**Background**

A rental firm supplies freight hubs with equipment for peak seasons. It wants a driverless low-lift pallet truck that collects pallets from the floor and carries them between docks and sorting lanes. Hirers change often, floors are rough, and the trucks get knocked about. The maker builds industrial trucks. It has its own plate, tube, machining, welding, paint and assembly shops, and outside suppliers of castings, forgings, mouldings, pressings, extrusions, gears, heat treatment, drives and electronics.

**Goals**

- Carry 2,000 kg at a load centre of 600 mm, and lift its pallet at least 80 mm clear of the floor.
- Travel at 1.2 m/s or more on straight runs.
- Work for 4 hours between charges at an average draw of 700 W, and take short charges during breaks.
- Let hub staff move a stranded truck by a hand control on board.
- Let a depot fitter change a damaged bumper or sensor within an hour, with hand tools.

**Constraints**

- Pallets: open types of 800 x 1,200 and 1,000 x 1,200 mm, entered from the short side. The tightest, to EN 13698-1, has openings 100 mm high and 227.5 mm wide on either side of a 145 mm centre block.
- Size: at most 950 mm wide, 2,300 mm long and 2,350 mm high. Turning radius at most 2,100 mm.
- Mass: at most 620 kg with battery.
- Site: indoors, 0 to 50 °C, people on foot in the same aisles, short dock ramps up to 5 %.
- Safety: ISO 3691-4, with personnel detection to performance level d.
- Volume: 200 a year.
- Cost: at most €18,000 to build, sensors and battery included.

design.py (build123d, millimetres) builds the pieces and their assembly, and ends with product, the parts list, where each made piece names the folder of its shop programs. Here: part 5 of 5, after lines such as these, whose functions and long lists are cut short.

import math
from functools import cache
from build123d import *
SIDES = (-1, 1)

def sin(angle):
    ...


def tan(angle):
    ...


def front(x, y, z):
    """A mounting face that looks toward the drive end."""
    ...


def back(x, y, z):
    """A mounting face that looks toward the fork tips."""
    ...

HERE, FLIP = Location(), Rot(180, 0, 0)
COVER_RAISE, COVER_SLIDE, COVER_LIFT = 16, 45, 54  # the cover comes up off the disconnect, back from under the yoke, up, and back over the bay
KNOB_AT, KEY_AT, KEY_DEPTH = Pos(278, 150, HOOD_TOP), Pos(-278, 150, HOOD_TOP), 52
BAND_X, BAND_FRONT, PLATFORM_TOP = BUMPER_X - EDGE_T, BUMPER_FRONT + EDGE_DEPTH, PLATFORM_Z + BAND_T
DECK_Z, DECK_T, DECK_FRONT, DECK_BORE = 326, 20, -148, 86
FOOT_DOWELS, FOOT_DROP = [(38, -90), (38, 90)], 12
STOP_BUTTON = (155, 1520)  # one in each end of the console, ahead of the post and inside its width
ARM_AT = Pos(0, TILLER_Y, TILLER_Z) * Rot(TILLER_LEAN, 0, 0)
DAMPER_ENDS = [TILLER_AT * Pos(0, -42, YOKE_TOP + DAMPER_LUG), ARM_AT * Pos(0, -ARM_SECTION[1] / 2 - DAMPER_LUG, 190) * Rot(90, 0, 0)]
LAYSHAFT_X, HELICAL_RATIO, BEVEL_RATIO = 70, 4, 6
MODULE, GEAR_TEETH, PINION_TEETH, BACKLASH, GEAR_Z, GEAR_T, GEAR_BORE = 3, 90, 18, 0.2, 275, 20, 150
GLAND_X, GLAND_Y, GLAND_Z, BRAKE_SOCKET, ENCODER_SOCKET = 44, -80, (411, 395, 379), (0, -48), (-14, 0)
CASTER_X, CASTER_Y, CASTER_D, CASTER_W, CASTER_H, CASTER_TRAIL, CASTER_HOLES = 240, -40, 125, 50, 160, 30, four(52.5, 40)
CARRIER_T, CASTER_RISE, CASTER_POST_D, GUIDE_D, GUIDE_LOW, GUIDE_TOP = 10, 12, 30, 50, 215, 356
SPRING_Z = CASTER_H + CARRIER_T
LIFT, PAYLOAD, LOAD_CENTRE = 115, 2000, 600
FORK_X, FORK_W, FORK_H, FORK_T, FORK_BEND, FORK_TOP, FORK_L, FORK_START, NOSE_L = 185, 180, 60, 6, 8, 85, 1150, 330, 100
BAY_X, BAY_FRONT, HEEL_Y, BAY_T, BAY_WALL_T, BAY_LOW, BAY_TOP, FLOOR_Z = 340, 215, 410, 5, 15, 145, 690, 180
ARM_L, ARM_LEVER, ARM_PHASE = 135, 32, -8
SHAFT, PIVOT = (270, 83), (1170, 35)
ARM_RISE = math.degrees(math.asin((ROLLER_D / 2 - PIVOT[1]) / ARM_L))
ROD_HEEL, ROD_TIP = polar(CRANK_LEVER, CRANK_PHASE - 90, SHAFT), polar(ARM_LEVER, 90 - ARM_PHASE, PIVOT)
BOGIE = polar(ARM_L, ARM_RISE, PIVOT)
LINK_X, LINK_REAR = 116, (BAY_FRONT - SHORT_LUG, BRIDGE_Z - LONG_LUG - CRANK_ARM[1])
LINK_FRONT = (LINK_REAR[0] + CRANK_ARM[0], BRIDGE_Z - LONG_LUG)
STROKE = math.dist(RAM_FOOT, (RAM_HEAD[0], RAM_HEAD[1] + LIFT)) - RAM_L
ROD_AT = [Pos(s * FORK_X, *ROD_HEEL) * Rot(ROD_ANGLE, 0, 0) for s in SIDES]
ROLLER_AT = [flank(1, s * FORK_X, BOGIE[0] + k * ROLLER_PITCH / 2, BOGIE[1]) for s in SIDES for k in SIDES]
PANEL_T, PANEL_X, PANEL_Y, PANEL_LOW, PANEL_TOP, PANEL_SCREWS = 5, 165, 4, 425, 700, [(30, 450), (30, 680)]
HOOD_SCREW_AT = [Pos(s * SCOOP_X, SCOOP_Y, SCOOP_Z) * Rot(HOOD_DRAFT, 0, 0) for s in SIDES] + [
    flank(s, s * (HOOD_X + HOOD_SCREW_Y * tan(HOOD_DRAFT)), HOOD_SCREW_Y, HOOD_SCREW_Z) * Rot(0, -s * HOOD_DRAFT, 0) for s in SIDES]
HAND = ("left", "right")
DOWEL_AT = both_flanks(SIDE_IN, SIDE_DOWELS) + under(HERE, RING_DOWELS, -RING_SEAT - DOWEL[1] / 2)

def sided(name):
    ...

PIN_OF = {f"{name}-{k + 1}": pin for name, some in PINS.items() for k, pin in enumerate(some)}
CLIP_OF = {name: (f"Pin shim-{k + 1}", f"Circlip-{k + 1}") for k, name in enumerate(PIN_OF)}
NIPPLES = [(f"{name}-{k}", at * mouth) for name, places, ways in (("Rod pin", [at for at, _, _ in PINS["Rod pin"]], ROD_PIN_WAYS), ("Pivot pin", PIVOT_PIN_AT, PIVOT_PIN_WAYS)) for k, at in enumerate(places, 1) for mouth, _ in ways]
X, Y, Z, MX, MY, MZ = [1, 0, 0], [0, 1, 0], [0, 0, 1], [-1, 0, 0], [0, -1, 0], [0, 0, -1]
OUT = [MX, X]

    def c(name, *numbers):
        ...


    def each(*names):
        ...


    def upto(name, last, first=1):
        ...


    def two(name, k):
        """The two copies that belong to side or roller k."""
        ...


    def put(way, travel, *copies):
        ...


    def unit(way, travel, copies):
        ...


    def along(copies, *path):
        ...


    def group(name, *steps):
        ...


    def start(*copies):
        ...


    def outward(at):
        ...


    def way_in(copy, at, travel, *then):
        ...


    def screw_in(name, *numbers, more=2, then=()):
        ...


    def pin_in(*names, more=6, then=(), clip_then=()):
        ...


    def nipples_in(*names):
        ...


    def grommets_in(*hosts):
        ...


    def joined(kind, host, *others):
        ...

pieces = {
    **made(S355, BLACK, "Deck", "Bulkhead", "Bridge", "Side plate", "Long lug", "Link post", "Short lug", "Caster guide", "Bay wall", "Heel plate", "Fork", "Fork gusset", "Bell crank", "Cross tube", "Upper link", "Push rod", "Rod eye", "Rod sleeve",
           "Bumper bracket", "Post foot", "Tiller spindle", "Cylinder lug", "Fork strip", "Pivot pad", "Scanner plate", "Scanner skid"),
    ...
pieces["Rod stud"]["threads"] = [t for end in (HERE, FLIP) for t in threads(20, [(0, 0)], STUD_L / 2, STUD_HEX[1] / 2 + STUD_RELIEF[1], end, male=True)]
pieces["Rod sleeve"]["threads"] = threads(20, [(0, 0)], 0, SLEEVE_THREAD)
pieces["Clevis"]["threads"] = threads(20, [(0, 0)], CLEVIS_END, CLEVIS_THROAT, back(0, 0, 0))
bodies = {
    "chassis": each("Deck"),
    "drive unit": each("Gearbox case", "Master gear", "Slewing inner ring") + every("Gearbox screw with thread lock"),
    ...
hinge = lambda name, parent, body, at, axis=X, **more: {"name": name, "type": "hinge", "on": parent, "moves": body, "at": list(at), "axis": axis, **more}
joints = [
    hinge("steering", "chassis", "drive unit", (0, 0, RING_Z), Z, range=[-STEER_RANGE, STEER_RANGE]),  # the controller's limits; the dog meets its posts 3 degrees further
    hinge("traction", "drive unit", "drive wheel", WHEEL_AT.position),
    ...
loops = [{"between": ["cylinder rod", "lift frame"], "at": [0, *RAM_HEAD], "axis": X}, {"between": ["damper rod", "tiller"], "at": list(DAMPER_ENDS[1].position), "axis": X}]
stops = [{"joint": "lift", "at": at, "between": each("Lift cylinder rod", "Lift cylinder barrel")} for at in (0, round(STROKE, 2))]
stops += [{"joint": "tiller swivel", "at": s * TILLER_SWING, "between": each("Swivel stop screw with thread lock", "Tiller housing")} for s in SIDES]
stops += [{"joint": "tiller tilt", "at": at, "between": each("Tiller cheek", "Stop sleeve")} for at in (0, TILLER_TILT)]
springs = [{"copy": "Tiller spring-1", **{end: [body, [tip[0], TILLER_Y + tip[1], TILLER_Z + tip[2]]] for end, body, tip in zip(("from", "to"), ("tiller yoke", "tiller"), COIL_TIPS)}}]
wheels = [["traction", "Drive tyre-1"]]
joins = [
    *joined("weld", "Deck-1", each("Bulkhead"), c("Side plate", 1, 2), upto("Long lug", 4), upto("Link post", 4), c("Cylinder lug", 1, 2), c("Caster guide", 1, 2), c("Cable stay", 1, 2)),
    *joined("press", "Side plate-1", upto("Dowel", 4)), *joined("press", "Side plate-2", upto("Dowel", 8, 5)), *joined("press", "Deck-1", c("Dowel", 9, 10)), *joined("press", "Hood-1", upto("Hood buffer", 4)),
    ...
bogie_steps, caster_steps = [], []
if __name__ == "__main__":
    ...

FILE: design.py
    for k, (s, hand) in enumerate(zip(SIDES, HAND)):
        n, x, post = k + 1, s * FORK_X, f"{hand.title()} post-1"
        link, rod, arm, bogie, caster = (f"{hand} {name}" for name in ("upper link", "rod", "roller arm", "bogie", "caster"))
        rod_parts = [f"{name}-{n}" for name in ("Clevis", "Rod stud", "Rod lock nut", "Left-hand lock nut", "Rod sleeve", "Push rod", "Rod eye")]
        link_bushes, clevis_bushes, arm_bushes = c("Bush", 2 + n, 4 + n), two("Rod bush", 3 * k), upto("Rod bush", 6 * n, 6 * k + 3)
        bodies |= {link: c("Upper link", n) + link_bushes, rod: rod_parts + clevis_bushes, arm: c("Roller arm", n) + arm_bushes, bogie: two("Bogie plate", k) + two("Bogie bush", k),
                   f"{caster} post": [f"{name}-{n}" for name in ("Caster post", "Bump ring", "Caster carrier", "Caster plate", "End washer", "End screw with thread lock")] + upto("Caster bolt with thread lock", 4 * n, 4 * k + 1),
                   f"{caster} fork": c("Caster fork", n), f"{caster} wheel": c("Caster wheel", n)}
        joints += [hinge(link, "chassis", link, (s * LINK_X, *LINK_FRONT)), hinge(rod, "rocker", rod, (x, *ROD_HEEL)), hinge(arm, "lift frame", arm, (x, *PIVOT)),
                   hinge(bogie, arm, bogie, (x, *BOGIE), range=[-20, 75], holds_by="load", after={"lift": round(STROKE, 2)}),  # no stops: the floor sets it, and off the floor it swings further
                   {"name": f"{caster} spring", "type": "slide", "on": "chassis", "moves": f"{caster} post", "at": [s * CASTER_X, CASTER_Y, DECK_Z], "axis": Z, "range": [0, CASTER_RISE]},
                   hinge(f"{caster} swivel", f"{caster} post", f"{caster} fork", (s * CASTER_X, CASTER_Y, CASTER_H), Z),
                   hinge(f"{caster} wheel", f"{caster} fork", f"{caster} wheel", (s * CASTER_X, CASTER_Y + CASTER_TRAIL, CASTER_D / 2))]
        loops += [{"between": [link, "lift frame"], "at": [s * LINK_X, *LINK_REAR], "axis": X}, {"between": [rod, arm], "at": [x, *ROD_TIP], "axis": X}]
        stops += [{"joint": f"{caster} spring", "at": at, "between": c(name, n) + c("Caster guide", n)} for at, name in ((0, "End washer"), (CASTER_RISE, "Bump ring"))]
        springs += [{"copy": f"Caster spring-{n}", "from": [f"{caster} post", [s * CASTER_X, CASTER_Y, SPRING_Z]], "to": ["chassis", [s * CASTER_X, CASTER_Y, DECK_Z]]}]
        wheels += [[f"{caster} wheel", f"Caster wheel-{n}"]]
        joins += [*joined("weld", f"Fork-{n}", c("Heel plate", n), c("Fork nose", n), two("Fork gusset", k), two("Fork strip", k), two("Pivot pad", k)), *joined("weld", f"Push rod-{n}", c("Rod sleeve", n), c("Rod eye", n)), *joined("weld", f"Caster carrier-{n}", c("Caster post", n)),
                  *joined("weld", post, c("Post foot", n), c("Console end", n)), *joined("weld", "Crossbar-1", c("Console end", n)), *joined("press", post, c("Post cap", n, n + 2)),
                  *joined("press", f"Bell crank-{n}", c("Bush", n), c("Rod pin", n)), *joined("press", f"Upper link-{n}", link_bushes), *joined("press", f"Rod eye-{n}", c("Rod pin", 2 + n)),
                  *joined("press", f"Clevis-{n}", clevis_bushes), *joined("press", f"Caster post-{n}", c("Bump ring", n)),
                  *joined("press", f"Roller arm-{n}", arm_bushes), *joined("press", f"Caster guide-{n}", two("Guide bush", k)), *joined("press", f"Tiller cheek-{n}", c("Tiller bush", n))]
        for j in (2 * k, 2 * k + 1):
            roller, hub = f"{hand} {('front', 'rear')[j % 2]} roller", f"Roller hub-{j + 1}"
            bodies[roller] = [hub, f"Roller tread-{j + 1}", *two("Roller bearing outer", j)]
            bodies[bogie] += two("Roller bearing inner", j) + two("Roller shim", j)
            joints += [hinge(roller, bogie, roller, ROLLER_AT[j].position)]
            wheels += [[roller, f"Roller tread-{j + 1}"]]
            joins += [*joined("overmould", hub, c("Roller tread", j + 1)), *joined("press", hub, two("Roller bearing outer", j)), *joined("press", f"Bogie plate-{j + 1}", c("Bogie bush", j + 1))]
            bogie_steps += group(roller, start([hub]), put(X, 85, c("Roller tread", j + 1)),
                                 *[unit(way, 20, c("Roller bearing inner", i) + c("Roller bearing outer", i)) + put(way, 5, c("Roller shim", i)) for way, i in zip(OUT, (2 * j + 1, 2 * j + 2))])
            bogie_steps += group(f"bogie plate {j + 1}", start(c("Bogie plate", j + 1)), put(OUT[j % 2], 12, c("Bogie bush", j + 1)))
        bogie_steps += group(bogie, start([f"@bogie plate {2 * k + 1}"]), put(X, 120, [f"@{hand} front roller", f"@{hand} rear roller", f"@bogie plate {2 * k + 2}"]), pin_in(*two("Axle pin", k)))
        heelward, tipward = (outward(ROD_AT[k] * face(0, 0, 0)) for face in (front, back))
        bogie_steps += group(f"{hand} turnbuckle", start(c("Rod stud", n)), put(heelward, 50, c("Rod lock nut", n)), put(tipward, 50, c("Left-hand lock nut", n)))
        bogie_steps += group(rod, start(c("Push rod", n)), put(heelward, 40, c("Rod sleeve", n)), put(tipward, 40, c("Rod eye", n)),
                             put(heelward, 50, [f"@{hand} turnbuckle"], c("Clevis", n)), *[put(way, 27, [bush]) for way, bush in zip(OUT, clevis_bushes)])
        bogie_steps += group(arm, start(c("Roller arm", n)), *[put(way, 27, [bush]) for way, bush in zip(2 * OUT, arm_bushes)], put(Z, 60, [f"@{rod}"]), pin_in(f"Rod pin-{2 + n}"), nipples_in(f"Rod pin-{2 + n}"),
                             put(Z, 90, [f"@{bogie}"]), pin_in(f"Bogie pin-{n}"))
        bogie_steps += group(f"{hand} pivot pin", start(c("Pivot pin", n)), nipples_in(f"Pivot pin-{n}"))
        bogie_steps += group(link, start(c("Upper link", n)), put(X, 22, link_bushes))
        caster_steps += group(caster, start(c("Caster carrier", n)), put(Z, 15, c("Caster post", n)), put(Z, 165, c("Bump ring", n)), unit(MZ, 20, [f"Caster {name}-{n}" for name in ("plate", "fork", "wheel")]), screw_in("Caster bolt with thread lock", *range(4 * k + 1, 4 * n + 1)))
        caster_steps += put(MZ, 30, c("Guide bush", 2 * k + 1)) + put(Z, 30, c("Guide bush", 2 * n)) + put(MZ, 260, c("Caster spring", n)) + put(MZ, 300, [f"@{caster}"]) + put(Z, 10, c("End washer", n)) + screw_in("End screw with thread lock", n)
    for name, (_, _, body) in PIN_OF.items():
        bodies[body] += [name, *CLIP_OF[name]]
    for k, (pin, _) in enumerate(NIPPLES, 1):
        next(copies for copies in bodies.values() if pin in copies).append(f"Grease nipple-{k}")

    def both(travel, name):
        return [step for way, copy in zip(OUT, c(name, 1, 2)) for step in put(way, travel, [copy])]

    ARM_UP = outward(ARM_AT)
    # The welded chassis is stress relieved in its jig; only then is the seat of the slewing ring ground, and are its holes and the steering pilots cut
    # Each weldment is reamed and coated before anything is fitted to it, and the cables are laid before their covers go on
    order = [
        *start(each("Deck")), *put(MZ, 200, upto("Long lug", 4), c("Caster guide", 1, 2)), *put(Z, 80, c("Cylinder lug", 1, 2), c("Cable stay", 1, 2), upto("Link post", 4)), *put(Y, 40, each("Bulkhead")), *both(40, "Side plate"),
        *put(Z, 40, each("Bridge")), *grommets_in("Deck-1"), *[step for k, at in enumerate(DOWEL_AT, 1) for step in way_in(f"Dowel-{k}", at, 12)],
        *group("tiller yoke", start(each("Yoke base")), both(20, "Yoke side"), put(MZ, 20, each("Tiller spindle")), put(Z, 10, each("Damper lug")), screw_in("Swivel stop screw with thread lock"), put(Z, 90, c("Proximity switch", 1, 2)), screw_in("Switch screw", 1, 2, 3, 4)),
        *group("tiller bearing", start(each("Tiller housing")), *[unit(way, 20, c("Tiller bearing inner", n) + c("Tiller bearing outer", n)) for way, n in ((MZ, 1), (Z, 2))], put(Z, 10, each("Friction ring")), put(Z, 120, ["@tiller yoke"]),
               put(MZ, 30, each("Spindle circlip")), unit(MZ, 35, each("Tiller angle sensor", "Tiller angle sensor hub")), screw_in("Angle sensor screw"), screw_in("Set screw with thread lock", 2, more=24)),
        *put(Z, 70, ["@tiller bearing"]), *screw_in("Housing screw"),
        *group("drive wheel", start(each("Drive wheel centre")), unit(X, 80, each("Drive tyre", "Drive tyre band"))),
        *group("drive unit", start(each("Gearbox case", "Gearbox layshaft", "Gearbox axle")), put(MX, 160, ["@drive wheel"]), screw_in("Wheel bolt with thread lock"), put(Z, 35, each("Master gear")),
               unit(Z, 30, each("Slewing inner ring", "Slewing outer ring")), screw_in("Gearbox screw with thread lock")),
        *group("traction motor", start(each("Traction motor stator", "Traction motor rotor")), put(MZ, 25, each("Gearbox input pinion")), unit(Z, 80, each("Brake", "Brake disc")), screw_in("Brake screw with thread lock")),
        *bogie_steps,
        *put(MZ, 620, ["@drive unit"]), *screw_in("Ring screw with thread lock", more=62), *put(MZ, 260, c("Steering stop", 1, 2)), *screw_in("Stop screw with thread lock"),
        *put(Y, 220, ["@left upper link", "@right upper link"]), *pin_in(*c("Link pin", 3, 4), more=20),
        *along(["@traction motor"], [0, 0, 104], [0, -300, 0]), *screw_in("Motor screw with thread lock", 1, 2, more=225, then=([0, 200, 0],)), *screw_in("Motor screw with thread lock", 3, 4),
        *along(each("Traction encoder", "Traction encoder hub"), [0, 0, 35], [0, -200, 0]), *screw_in("Encoder screw"), *screw_in("Set screw with thread lock", 1, more=24),
        *put(Y, 30, c("Proximity switch", 3, 4)), *screw_in("Switch screw", 5, 6, 7, 8), *put(Y, 120, c("Cable clamp", 3, 4)), *screw_in("Clamp screw", 5, 6, 7, 8),
        *along(each("Lift cylinder barrel", "Lift cylinder rod"), [0, 0, 55], [0, 120, 0]), *pin_in("Link pin-7", more=22, then=([0, 0, 50], [0, 100, 0])),
        *group("rocker", start(each("Cross tube")), both(50, "Bell crank"), both(45, "Shaft bush"), put(X, 22, c("Bush", 1, 2))),
        *group("linkage", start(["@rocker"]), put(Y, 80, ["@left roller arm", "@right roller arm"]), pin_in(*c("Rod pin", 1, 2)), nipples_in(*c("Rod pin", 1, 2))),
        *group("lift frame", start(each("Bay shell")), put(MY, 200, each("Bay floor")), put(MZ, 80, c("Heel plate", 1, 2), c("Fork", 1, 2)), put(MZ, 160, upto("Fork gusset", 4)), put(MY, 40, each("Bay wall")), put(MY, 40, upto("Short lug", 6)),
               put(MZ, 60, upto("Pivot pad", 4), upto("Fork strip", 4)), put(Y, 20, c("Fork nose", 1, 2)), put(MY, 20, c("Cable clamp", 1, 2)), screw_in("Clamp screw", 1, 2, 3, 4),
               put(MZ, 120, each("Load switch")), screw_in("Switch screw", 9, 10), put(MY, 10, each("Flag nut")), screw_in("Flag bolt"), put(MZ, 150, ["@linkage"]), put(X, 600, each("Cross shaft")), put(MX, 120, c("End washer", 3)), put(X, 120, c("End washer", 4)), screw_in("End screw with thread lock", 3, 4),
               put(MX, FORK_W + 5, ["@left pivot pin"]), put(X, FORK_W + 5, ["@right pivot pin"]), screw_in("Pivot screw with thread lock"), put(MZ, 50, c("Fork-tip sensor", 1, 2)), screw_in("Tip sensor screw")),
        *put(Y, 160, ["@lift frame"]), *pin_in(*c("Link pin", 1, 2)), *pin_in(*c("Link pin", 5, 6), clip_then=([0, 0, 115], [0, -340, 0])), *pin_in("Link pin-8", more=12, then=([0, 0, 35], [0, -340, 0])),
        *put(MY, 350, each("Hydraulic power unit")), *screw_in("Pump screw"),
        *put(MY, 350, each("Heat plate", "Traction controller", "Steering controller")), *screw_in("Controller screw"),
        *along(each("Inertial unit"), [0, 0, 50], [0, -260, 0]), *screw_in("Module screw", 5, 6, more=26, then=([0, -260, 0],)),
        *put(MY, 100, c("Portal socket", 1, 2)), *screw_in("Module screw", 7, 8, 9, 10, more=54),
        *put(Z, 60, each("Battery disconnect")), *screw_in("Contactor screw", 7, 8),
        *group("control panel", start(each("Control panel")), put(Y, 15, upto("Standoff", 6)), put(MY, 20, each("IO board", "Safety controller")), screw_in("Board screw"), screw_in("Module screw", 1, 2, 3, 4)),
        *group("power panel", start(each("Power panel")), put(MY, 20, c("Contactor", 1, 2), each("Fuse block")), screw_in("Contactor screw", *range(1, 7))),
        *put(MY, 220, ["@control panel", "@power panel"]), *screw_in("Panel screw", more=184, then=([0, -200, 0],)), *put(MY, 60, each("Cable duct")), *screw_in("Module screw", 11, 12),
        *caster_steps,
        *along(each("Steering gearmotor", "Steering gearmotor shaft"), [0, 0, 80], [0, -160, 0]), *along(each("Steering encoder", "Steering encoder shaft"), [0, 0, 80], [0, -160, 0]), *screw_in("Steering screw with thread lock", more=36),
        *put(MZ, 280, c("Steering pinion", 1, 2), c("Pinion washer", 1, 2)), *screw_in("Pinion screw with thread lock"),
        *group("bumper", start(each("Bumper platform")), put(MY, 400, each("Bumper band")), put(MZ, 140, c("Bumper bracket", 1, 2), c("Scanner plate", 1, 2)), put(MY, 400, each("Safety edge")), grommets_in("Bumper band-1"),
               *[unit(MZ, 130, c("Safety scanner", n) + c("Safety scanner window", n)) for n in (1, 2)], screw_in("Scanner screw"), put(MZ, 60, c("Scanner skid", 1, 2)), screw_in("Skid screw with thread lock")),
        *put(MY, 220, ["@bumper"]), *put(Z, 95, c("Bracket shim", 1, 2)), *screw_in("Bumper bolt"),
        *group("mast", start(each("Mast base")), put(Z, 20, c("Mast cheek", 1, 2), each("Beacon seat")), put(MY, 20, each("Lidar seat")), put(Y, 20, each("Camera seat"))),
        *group("console shell", start(each("Console shell")), put(MY, 10, upto("Clinch nut", 6))),
        *group("portal", start(["@console shell"]), put(X, 740, each("Crossbar")), both(20, "Console end"), put(MX, 20, each("Left post")), put(X, 20, each("Right post")), put(X, 20, c("Post foot", 1)), put(MX, 20, c("Post foot", 2)),
               put(Z, 20, c("Post cap", 1, 2)), put(MZ, 20, c("Post cap", 3, 4)), grommets_in("Crossbar-1", *c("Console end", 1, 2), *c("Post foot", 1, 2)),
               unit(MY, 50, each("Display", "Display screen")), put(MY, 35, c("Light bar", 1, 2), each("Reset button")), put(Y, 30, c("Panel nut", 2)), screw_in("Display screw"),
               both(35, "Emergency stop button"), put(X, 30, c("Panel nut", 3)), put(MX, 30, c("Panel nut", 4)),
               put(Y, 160, each("Speaker")), *[along(each(name), [0, 0, 35], [0, 130, 0]) for name in ("Computer", "Ethernet switch", "DC converter")], screw_in("Console screw"),
               put(Z, 20, ["@mast"], each("Antenna", "Warning spotlight")), screw_in("Mast screw"), screw_in("Lamp screw"), grommets_in("Mast base-1"),
               unit(MY, 20, each("Navigation lidar", "Navigation lidar window")), put(Y, 20, each("Pallet camera")), put(Z, 20, each("Beacon")), screw_in("Sensor screw"), put(Y, 40, each("Console back")), screw_in("Back screw")),
        *along(["@portal"], [0, 0, FOOT_DROP], [0, -900, 0]), *put(MY, 120, c("Foot shim", 1, 2)), *screw_in("Post screw"),
        *group("top cover", start(each("Top cover")), put(Z, KEY_DEPTH + 5, each("Key switch")), put(MZ, KEY_DEPTH, each("Panel nut"))), *put(Z, 20, upto("Cover buffer", 4)),
        *along(["@top cover"], [0, 0, COVER_RAISE], [0, COVER_SLIDE, 0], [0, 0, COVER_LIFT - COVER_RAISE], [0, 400, 0]), *screw_in("Cover screw"), *put(Z, 15, each("Disconnect knob")),
        *group("tiller spring", start(each("Tiller spring")), put(X, 80, each("Spring arbor"))),
        *group("tiller", start(each("Tiller arm")), both(20, "Tiller cheek"), put(outward(DAMPER_ENDS[1]), 10, c("Damper lug", 2)), both(10, "Tiller bush"), put(outward(ARM_AT * FLIP), 80, ["@tiller spring"]), both(16, "Stop sleeve"),
               unit(ARM_UP, 50, each("Tiller head", "Belly switch") + c("Throttle", 1, 2)), screw_in("Head screw")),
        *put(ARM_UP, 120, ["@tiller"]), *pin_in("Tiller pin-1"), *put(X, 112, each("Tiller stop pin")), *put(MX, 4.5, each("Stop pin circlip")),
        *unit(X, 30, each("Tiller damper tube", "Tiller damper rod")), *put(X, 24, c("Damper screw", 1, 2)),
        *put(Z, 600, each("Battery")), *screw_in("Battery screw"), *put(Z, 60, each("Bay lid")), *screw_in("Lid screw"), *put(Z, 60, each("Battery plug")),
        *group("hood", start(each("Hood")), *[put(outward(at * FLIP), 10, c("Hood buffer", k)) for k, at in enumerate(HOOD_SCREW_AT, 1)]), *put(MY, 320, ["@hood"]),
        *[step for k, at in enumerate(HOOD_SCREW_AT) for step in put(outward(at), 30, c("Hood sleeve", k + 1), c("Hood washer", k + 1))], *screw_in("Hood screw"),
    ]

    def cable(d, finish, *runs):
        """A run is a body and the corners of the way that is tied to it; between two runs the cable hangs free, in a half circle where it turns back."""
        through = []
        for body, *corners in runs:
            corners = [Vector(p) for p in corners]
            legs = [(b - a).normalized() for a, b in zip(corners, corners[1:])]
            if through and legs[0].get_angle(Vector(through[-1][2])) > 150:
                chord = corners[0] - Vector(through[-1][1])
                through += [["chassis", list(corners[0] - (chord + legs[0] * chord.length) / 2), list(chord.normalized())]]
            bends = [(p + leg * (s * CABLE_BEND * d * tan(a.get_angle(b) / 2)), leg) for p, a, b in zip(corners[1:], legs, legs[1:]) for s, leg in zip(SIDES, (a, b))]
            through += [[body, list(p), list(leg)] for p, leg in [(corners[0], legs[0]), *bends, (corners[-1], legs[-1])]]
        return {"d": d, "finish": finish, "through": through}

    CABLE_BEND = 3.6
    RED_LEAD, BLACK_LEAD, ORANGE_LEAD, GREY_LEAD, YELLOW_LEAD = (f"{colour} rubber" for colour in ("red", "black", "orange", "grey", "yellow"))
    # Rails
    #   Battery, 25.6 V, 250 A fuse in the pack, 50 mm2: 320 A plug, 250 A disconnect under the red knob, 250 A main contactor, fuse block.
    #     The pump runs only at standstill, so that the most is 217 A, in pulling away while steering.
    #     A hub's spare pack, 25.6 V 30 Ah with a 125 A fuse, takes the same plug. It reports itself on CAN; traction then draws at most 60 A, and the pump stays off.
    #   Traction, 175 A fuse, 35 mm2: traction controller (108 A, 165 A peak; 250 A in the phases for 2 minutes).
    #   Pump, 150 A fuse, 35 mm2: pump contactor and pump motor (115 A).
    #   Steering, 40 A fuse, 6 mm2: steering controller (11 A, 40 A peak).
    #   Control, 2.5 mm2, taken behind the disconnect and switched by the key through the fuse block's relay. 7.5 A fuse: key, safety controller with scanners, switches and CAN nodes (2 A),
    #     and I/O board (3 A, 8.5 A plug). 10 A fuse: converter (6 A, 12 A portal socket). With the key off nothing draws current.
    #   Stop loop, 25.6 V, 1.3 A, from the I/O board through two contacts of the safety controller in series: lowering valve and pump contactor.
    #   Console, 24 V, 6 A, isolated, from the converter: computer with display, camera, speaker and light bars; Ethernet switch with lidar.
    # Drivers and inputs
    #   Traction motor (three phases), brake coil (1.25 A) and traction encoder: traction controller, which passes both encoder channels on.
    #   Steering gearmotor and its encoder: steering controller. Inertial unit, tiller head, fork-tip sensors and the battery's BMS (charge, temperature, warning of a cut-off): CAN.
    #   Pump contactor (0.5 A), lowering valve (0.8 A), beacon and spotlight: low-side outputs of the I/O board. Lift switch, down switch, load switch and tiller angle: its inputs.
    #   The disconnect's auxiliary contacts and two stop buttons in series, both scanners, steering encoder, safety edge, belly switch, the two tiller switches, key, reset and the battery's charger interlock:
    #     two-channel inputs of the safety controller. It drops the main contactor, opens the stop loop, so that the forks neither rise nor sink, and takes the torque off both controllers,
    #     so that the brake closes; the computer stays on. The disconnect cuts every rail.
    #   Its speed monitor allows 1.4 m/s drive end first up to 10 degrees of steering, 0.7 m/s up to 25 degrees, and 0.3 m/s beyond that or forks first (ISO 3691-4), so that no corner of the pallet
    #     swings out faster than 0.21 m/s. Speed and steering angle pick the scanners' fields, ahead and along the flank that swings out.
    #     The tiller ends inside the bumper: it is for shunting at 0.3 m/s, with the safety edge and the flank fields on.
    # The fuse block's lower left stud takes the control rail's return. Plugs, cable lugs, ties and hose nuts aren't drawn, and each lead ends in its socket or at its terminal
    cables = [
        # Hose EN 857 DN 6, bent to 75 at the least, with 55 straight for each ferrule
        cable(14, BLACK_LEAD, ["chassis", (-172, 74, 555), (-172, 74, 610)], ["cylinder barrel", (-44, 166, 610), (-44, 151, 434)]),  # power unit to the cylinder
        # Power; the battery's leads hang in a loop between the clamps on bay wall and stay
        cable(13, RED_LEAD, ["lift frame", (56, 270, 718), (56, 206, 718), (56, 206, 478)], ["chassis", (56, 107, 478), (56, 107, 668), (253, 116, 713)]),  # battery plus to the disconnect
        cable(13, BLACK_LEAD, ["lift frame", (72, 270, 718), (72, 206, 718), (72, 206, 478)], ["chassis", (72, 107, 478), (72, 107, 648), (218, 107, 648), (218, 111, 521)]),  # battery minus to the traction controller
        cable(13, RED_LEAD, ["chassis", (297, 110, 713), (297, -67, 713), (297, -67, 663)]),  # disconnect to the main contactor
        cable(13, RED_LEAD, ["chassis", (263, -65, 651), (263, -65, 565)]),  # main contactor to the three power fuses
        cable(11, RED_LEAD, ["chassis", (263, -65, 505), (263, -65, 410), (278, 50, 410), (278, 50, 515), (278, 108, 515)]),  # 175 A fuse to the traction controller
        cable(11, RED_LEAD, ["chassis", (229, -65, 565), (229, -65, 651)]),  # 150 A fuse to the pump contactor
        cable(11, RED_LEAD, ["chassis", (195, -65, 663), (195, -65, 717), (195, 100, 717), (-218, 100, 717)]),  # pump contactor to the pump
        cable(11, BLACK_LEAD, ["chassis", (-218, 128, 717), (160, 128, 717), (160, 111, 515), (212, 111, 515)]),  # pump to minus
        cable(6, RED_LEAD, ["chassis", (297, -65, 505), (297, -65, 418), (297, 70, 418), (297, 70, 577), (283, 124, 577)]),  # 40 A fuse to the steering controller
        cable(6, BLACK_LEAD, ["chassis", (207, 126, 577), (168, 126, 577), (168, 126, 515), (168, 74, 515), (218, 74, 515), (218, 108, 515)]),  # steering controller to minus
        cable(6, RED_LEAD, ["chassis", (297, -65, 651), (297, -65, 565)]),  # disconnect side of the main contactor to the two control fuses
        cable(6, BLACK_LEAD, ["chassis", (229, -65, 505), (229, -65, 482), (229, -14, 482), (160, -14, 482), (160, 112, 482), (218, 112, 482), (218, 112, 509)]),  # return of the control rail
        # Motors; the phases pass between the link posts and the steering gearmotor, and the other leads are tied up the outer post
        *[cable(11, ORANGE_LEAD, ["chassis", (x, 108, 405), (152, -14, z), (96, -32, z), (68, GLAND_Y, z), (GLAND_X, GLAND_Y, z)]) for x, z in zip((216, 248, 280), GLAND_Z)],  # phases U, V and W
        cable(5, BLACK_LEAD, ["chassis", (232, 106, 454), (232, 62, 454), (148, 62, 454), (148, 62, 660), (148, -60, 660), (40, -60, 660), (*BRAKE_SOCKET, 660), (*BRAKE_SOCKET, 577)]),  # brake
        cable(5, GREY_LEAD, ["chassis", (224, 106, 466), (224, 70, 466), (148, 70, 466), (148, 70, 668), (148, -60, 668), (60, -60, 668), (*ENCODER_SOCKET, 668), (*ENCODER_SOCKET, 613)]),  # traction encoder
        cable(9, ORANGE_LEAD, ["chassis", (240, 122, 619), (240, 36, 619), (152, 36, 630), (152, -36, 630), (140, -81, 630), (140, -81, 588)]),  # steering motor and its encoder
        cable(6, GREY_LEAD, ["chassis", (256, 106, 466), (256, 82, 466), (312, 82, 466), (312, 82, 619), (264, 82, 619), (264, 122, 619)]),  # CAN and safe torque off, between the controllers
        cable(5, GREY_LEAD, ["chassis", (256, 62, 370), (256, 62, 454), (256, 106, 454)]),  # inertial unit
        # Safety controller
        cable(7, GREY_LEAD, ["chassis", (240, 106, 466), (240, 26, 466), (312, 26, 466), (312, 26, PANEL_TOP + 16), (312, -78, 706), (-224, -78, 706), (-224, -134, 706), (-224, -134, 481), (-224, -98, 481)]),  # CAN, safe torque off and speed, from the traction controller
        cable(7, GREY_LEAD, ["chassis", (240, -70, 535), (240, -98, 535), (176, -98, 535), (176, -98, 714), (-240, -98, 714), (-240, -150, 714), (-240, -150, 519), (-240, -98, 519)]),  # control rail and the key's mode contacts, from the fuse block
        cable(5, YELLOW_LEAD, ["chassis", (280, -70, 626), (280, -118, 626), (280, -118, 698), (280, -78, 698), (-288, -78, 698), (-288, -118, 698), (-288, -118, 519), (-288, -98, 519)]),  # coil of the main contactor
        cable(5, YELLOW_LEAD, ["chassis", (278, 150, 706), (278, 150, 674), (208, 150, 674), (208, 150, 714), (208, -78, 714), (-288, -78, 714), (-288, -126, 714), (-288, -126, 500), (-288, -98, 500)]),  # auxiliary contacts of the disconnect
        cable(5, YELLOW_LEAD, ["chassis", (-278, 140, 728), (-278, 110, 720), (-278, -94, 720), (264, -94, 720), (264, -94, 535), (264, -70, 535)]),  # key switch to the relay in the fuse block
        cable(6, GREY_LEAD, ["lift frame", (42, 270, 718), (42, 206, 718), (42, 206, 478)], ["chassis", (42, 107, 478), (42, 107, 642), (-96, 107, 642), (-96, 107, 462), (-160, 107, 462), (-160, -126, 462), (-256, -126, 462), (-256, -98, 462)]),  # CAN and charger interlock of the battery
        cable(6, YELLOW_LEAD, ["chassis", (-297, -262, 124), (-265, -230, 124), (-288, -112, 124), (-288, -112, 410), (-288, -158, 410), (-288, -158, 462), (-288, -98, 462)]),  # left scanner
        cable(6, YELLOW_LEAD, ["chassis", (297, -262, 124), (265, -230, 124), (288, -112, 124), (288, -112, 372), (205, -138, 352), (-272, -138, 352), (-272, -138, 462), (-272, -98, 462)]),  # right scanner
        cable(4, YELLOW_LEAD, ["chassis", (-200, BAND_FRONT, 135), (-200, -340, 135), (-200, -340, 166), (-200, -112, 166), (-280, -112, 166), (-280, -112, 481), (-280, -142, 481), (-240, -142, 481), (-240, -98, 481)]),  # safety edge
        cable(5, GREY_LEAD, ["chassis", (-140, -81, 417), (-140, -81, 466), (-140, -134, 466), (-272, -134, 466), (-272, -134, 519), (-272, -98, 519)]),  # steering encoder
        cable(6, BLACK_LEAD, ["tiller", (0, -32, 1078), (0, 29, 915), (0, 29, 903)], ["tiller yoke", (0, 28, 844), (0, 52, 824), (0, 52, 790)], ["chassis", (0, 52, 698), (0, 52, 674), (-112, 52, 674), (-112, -126, 674), (-256, -126, 674), (-256, -126, 519), (-256, -98, 519)]),  # tiller head
        cable(3, YELLOW_LEAD, ["tiller yoke", (-26, 58, 811), (-26, 58, 827), (-2, 58, 827), (-2, 58, 790)], ["chassis", (-2, 58, 698), (-2, 58, 682), (-120, 58, 682), (-120, -110, 682), (-224, -110, 682), (-224, -110, 519), (-224, -98, 519)]),  # left tiller switch
        cable(3, YELLOW_LEAD, ["tiller yoke", (26, 58, 811), (26, 58, 827), (2, 58, 827), (2, 58, 790)], ["chassis", (2, 58, 698), (2, 58, 674), (-120, 58, 674), (-120, -118, 674), (-224, -118, 674), (-224, -118, 500), (-224, -98, 500)]),  # right tiller switch
        cable(5, GREY_LEAD, ["lift frame", (-185, 1494, 54), (-185, 1450, 54), (-123, 1410, 75), (-123, 312, 75), (-123, 312, 172), (-123, 206, 172), (-74, 206, 172), (-74, 206, 515)], ["chassis", (-74, 107, 515), (-74, 107, 418), (-176, 107, 418), (-176, -118, 418), (-224, -118, 418), (-224, -118, 462), (-224, -98, 462)]),  # left fork-tip sensor
        cable(5, GREY_LEAD, ["lift frame", (185, 1494, 54), (185, 1450, 54), (123, 1410, 75), (123, 312, 75), (123, 312, 164), (123, 206, 164), (-66, 206, 164), (-66, 206, 515)], ["chassis", (-66, 107, 515), (-66, 107, 410), (-176, 107, 410), (-176, -118, 410), (-240, -118, 410), (-240, -118, 462), (-240, -98, 462)]),  # right fork-tip sensor
        # I/O board
        cable(6, GREY_LEAD, ["chassis", (-296, -17, 607), (-296, -158, 607), (-240, -158, 607), (-240, -158, 500), (-240, -98, 500)]),  # supply and CAN
        cable(5, YELLOW_LEAD, ["chassis", (-309, -17, 667), (-309, -126, 667), (-309, -126, 500), (-272, -126, 500), (-272, -98, 500)]),  # stop loop
        cable(5, GREY_LEAD, ["chassis", (-272, -17, 683), (-272, -102, 683), (-272, -102, 722), (212, -102, 722), (212, -102, 626), (212, -70, 626)]),  # coil of the pump contactor
        cable(5, GREY_LEAD, ["chassis", (-296, -17, 683), (-296, -38, 683), (-296, -38, 722), (-296, 42, 722), (-296, 42, 683), (-228, 42, 683), (-228, 42, 542)]),  # lowering valve
        cable(4, GREY_LEAD, ["chassis", (-214, -17, 607), (-214, -38, 607), (-144, -38, 607), (-144, -38, 708), (-144, 55, 708), (-34, 55, 708)]),  # tiller angle sensor
        cable(4, GREY_LEAD, ["chassis", (-272, -17, 607), (-272, -62, 607), (-112, -62, 607), (-112, -62, 650), (-120, 194, 650), (-120, 194, 682), (-168, 194, 682), (-168, 194, 702)]),  # lift switch
        cable(4, GREY_LEAD, ["chassis", (-210, -17, 635), (-210, -54, 635), (-120, -54, 635), (-120, -54, 666), (-120, 194, 666), (-168, 194, 666), (-168, 194, 597)]),  # down switch
        cable(4, GREY_LEAD, ["lift frame", (-24, 401, 75), (-58, 401, 75), (-58, 401, 174), (-58, 206, 174), (-58, 206, 515)], ["chassis", (-58, 107, 515), (-58, 107, 394), (-184, 107, 394), (-184, -38, 394), (-184, -38, 546), (-238, -38, 546), (-238, -38, 607), (-238, -17, 607)]),  # load switch
        # To the portal sockets
        cable(6, GREY_LEAD, ["chassis", (286, -70, 535), (286, -94, 535), (286, -84, 400)]),  # control rail
        cable(6, GREY_LEAD, ["chassis", (324, -86, 400), (324, -86, 714), (-256, -86, 714), (-256, -134, 714), (-256, -134, 500), (-256, -98, 500)]),  # CAN and Ethernet
        cable(6, YELLOW_LEAD, ["chassis", (-276, -78, 400), (-276, -78, 422), (-264, -122, 422), (-264, -122, 481), (-256, -98, 481)]),  # stop buttons and reset
        cable(5, GREY_LEAD, ["chassis", (-238, -17, 683), (-238, -102, 683), (-200, -102, 683), (-200, -102, 392), (-246, -74, 392), (-270, -74, 392)]),  # beacon
        cable(5, GREY_LEAD, ["chassis", (-214, -17, 683), (-214, -102, 683), (-214, -102, 392), (-246, -84, 392), (-270, -84, 392)]),  # spotlight
        # Portal, wired before it is hung on; its leads slide in along the side plates' slots, and pass under the panels to their sockets
        cable(6, GREY_LEAD, ["chassis", (322, -71, 390), (322, 48, 390), (394, 48, 390), (394, 48, 902), (394, 238, 1128), (394, 238, 1640), (275, 238, 1640), (275, 238, 1514)]),  # control rail to the converter
        cable(6, GREY_LEAD, ["chassis", (302, -71, 390), (302, 62, 390), (394, 62, 390), (394, 62, 898), (394, 252, 1124), (394, 252, 1640), (301, 252, 1640), (255, 235, 1640), (255, 235, 1522), (100, 235, 1522)]),  # CAN and Ethernet to the computer
        cable(6, YELLOW_LEAD, ["chassis", (-282, -71, 390), (-282, 62, 390), (-394, 62, 390), (-394, 62, 898), (-394, 252, 1124), (-394, 252, 1640), (-316, 252, 1640), (-316, 252, 1520), (-316, *STOP_BUTTON), (-341, *STOP_BUTTON)]),  # first stop button
        cable(5, GREY_LEAD, ["chassis", (-302, -71, 390), (-302, 55, 390), (-394, 55, 390), (-394, 55, 900), (-394, 245, 1126), (-394, 245, 1640), (-258, 245, 1640), (-258, 200, 1640), (-258, 200, 1775), (0, 200, 1775), (0, 200, 1960), (0, 195, 2042)]),  # beacon
        cable(5, GREY_LEAD, ["chassis", (-322, -71, 390), (-322, 48, 390), (-394, 48, 390), (-394, 48, 902), (-394, 238, 1128), (-394, 238, 1640), (-274, 238, 1640), (-274, 236, 1816), (265, 235, 1816), (265, 235, 1775), (265, 195, 1775), (265, 195, 1840)]),  # spotlight
        cable(5, YELLOW_LEAD, ["chassis", (-346, 165, 1520), (-346, 222, 1520), (-346, 222, 1740), (346, 222, 1740), (346, 222, 1520), (346, 165, 1520)]),  # second stop button
        cable(4, YELLOW_LEAD, ["chassis", (341, *STOP_BUTTON), (318, *STOP_BUTTON), (318, 175, 1604), (280, 175, 1604), (280, 148, 1604)]),  # reset button
        cable(5, BLACK_LEAD, ["chassis", (-240, 190, 1512), (-250, 195, 1627), (-250, 195, 1840)]),  # antenna
        cable(6, BLACK_LEAD, ["chassis", (155, 208, 1514), (155, 208, 1540), (105, 205, 1534), (100, 205, 1534)]),  # converter to the computer
        cable(5, BLACK_LEAD, ["chassis", (155, 180, 1514), (155, 180, 1547), (-150, 190, 1547), (-150, 190, 1512)]),  # converter to the Ethernet switch
        cable(6, GREY_LEAD, ["chassis", (-150, 230, 1512), (-150, 230, 1537), (-106, 235, 1534), (-100, 235, 1534)]),  # Ethernet to the computer
        cable(7, BLACK_LEAD, ["chassis", (100, 190, 1534), (140, 190, 1534), (140, 190, 1640), (140, 154, 1640)]),  # display
        cable(6, BLACK_LEAD, ["chassis", (-168, 190, 1512), (-168, 190, 1769), (-5, 191, 1769), (-5, 191, 1896), (0, -30, 1920), (0, -70, 1920)]),  # lidar
        cable(6, BLACK_LEAD, ["chassis", (100, 190, 1522), (148, 190, 1522), (148, 190, 1650), (5, 191, 1650), (5, 191, 1885), (12, 225, 1918), (0, 375, 2022), (0, 412, 2022)]),  # camera
        cable(4, BLACK_LEAD, ["chassis", (-100, 205, 1522), (-255, 205, 1522), (-255, 205, 1568), (-255, 162, 1568)]),  # speaker
        cable(4, BLACK_LEAD, ["chassis", (-100, 205, 1534), (-175, 205, 1534), (-175, 160, 1534), (-175, 160, 1717), (-343, 160, 1717), (-343, 120, 1717)]),  # left light bar
        cable(4, BLACK_LEAD, ["chassis", (100, 175, 1522), (172, 175, 1522), (172, 141, 1522), (172, 141, 1717), (343, 141, 1717), (343, 120, 1717)]),  # right light bar
    ]

    def lifting(*shares):
        """The forks rise or sink, while the floor keeps the bogies level."""
        return [{"move": {"lift": round(STROKE * f, 2), **dict.fromkeys(sided("bogie"), round(ARM_RISE + math.degrees(math.asin(LIFT * f / ARM_L - sin(ARM_RISE))), 1))}, "seconds": 0.3, "steady": True} for f in shares]

    product = {
        "name": "Autonomous pallet truck (driverless low-lift forklift)",
        "yearly": 200,
        "pieces": pieces, "bodies": bodies, "joins": joins, "joints": joints, "stops": stops, "loops": loops, "springs": springs, "cables": cables, "order": order,
        "couples": [{"follows": "layshaft", "drive": "traction", "ratio": BEVEL_RATIO, "between": each("Gearbox layshaft", "Gearbox axle"), "unit": True},
                    {"follows": "traction rotor", "drive": "layshaft", "ratio": -HELICAL_RATIO, "between": each("Gearbox input pinion", "Gearbox layshaft"), "unit": True},
                    *[{"follows": name, "drive": "steering", "ratio": -GEAR_TEETH / PINION_TEETH, "between": [f"Steering pinion-{n}", "Master gear-1"]} for n, name in ((1, "steering pinion"), (2, "encoder pinion"))]],
        "drives": [{"joint": "traction", "by": each("Traction motor stator", "Traction motor rotor"), "rated": 170, "peak": 370, "speed": 700, "brake": True, "with": "steering"},
                   {"joint": "steering", "by": each("Steering gearmotor", "Steering gearmotor shaft"), "rated": 150, "peak": 300, "speed": 60},
                   {"joint": "lift", "by": each("Lift cylinder barrel", "Lift cylinder rod"), "rated": 23500, "peak": 29000, "speed": 47, "brake": True}],  # its brake is the power unit's check valve
        "tools": [{"on": "Fork-2", "at": [FORK_X, HEEL_Y + LOAD_CENTRE, FORK_TOP], "payload_kg": PAYLOAD}],
        "carries": [{"on": c("Fork", 1, 2), "newtons": round(PAYLOAD * 9.81)}],
        "rolls": {"along": MY, "wheels": wheels, "driven_by": "traction"},
        "show": [{"move": {"traction": -300}, "seconds": 1.3}, *lifting(0.25, 0.5, 0.75, 1), {"light": True, "seconds": 0.3}, {"move": {"traction": 0}, "seconds": 1.3},
                 {"move": {"steering": 80}, "seconds": 0.8}, {"move": {"steering": -40}, "seconds": 1}, {"move": {"steering": 0}, "seconds": 0.4}, *lifting(0.75, 0.5, 0.25, 0),
                 {"move": {"tiller tilt": 45, "tiller swivel": 25}, "seconds": 0.7}, {"move": {"tiller tilt": 0, "tiller swivel": 0}, "seconds": 0.6}],
        "spec": {"size": [850, 2050, 2095], "grams": 560000, "volts": 25.6, "watts": 700, "run_hours": 4, "celsius": [0, 50]},
    }
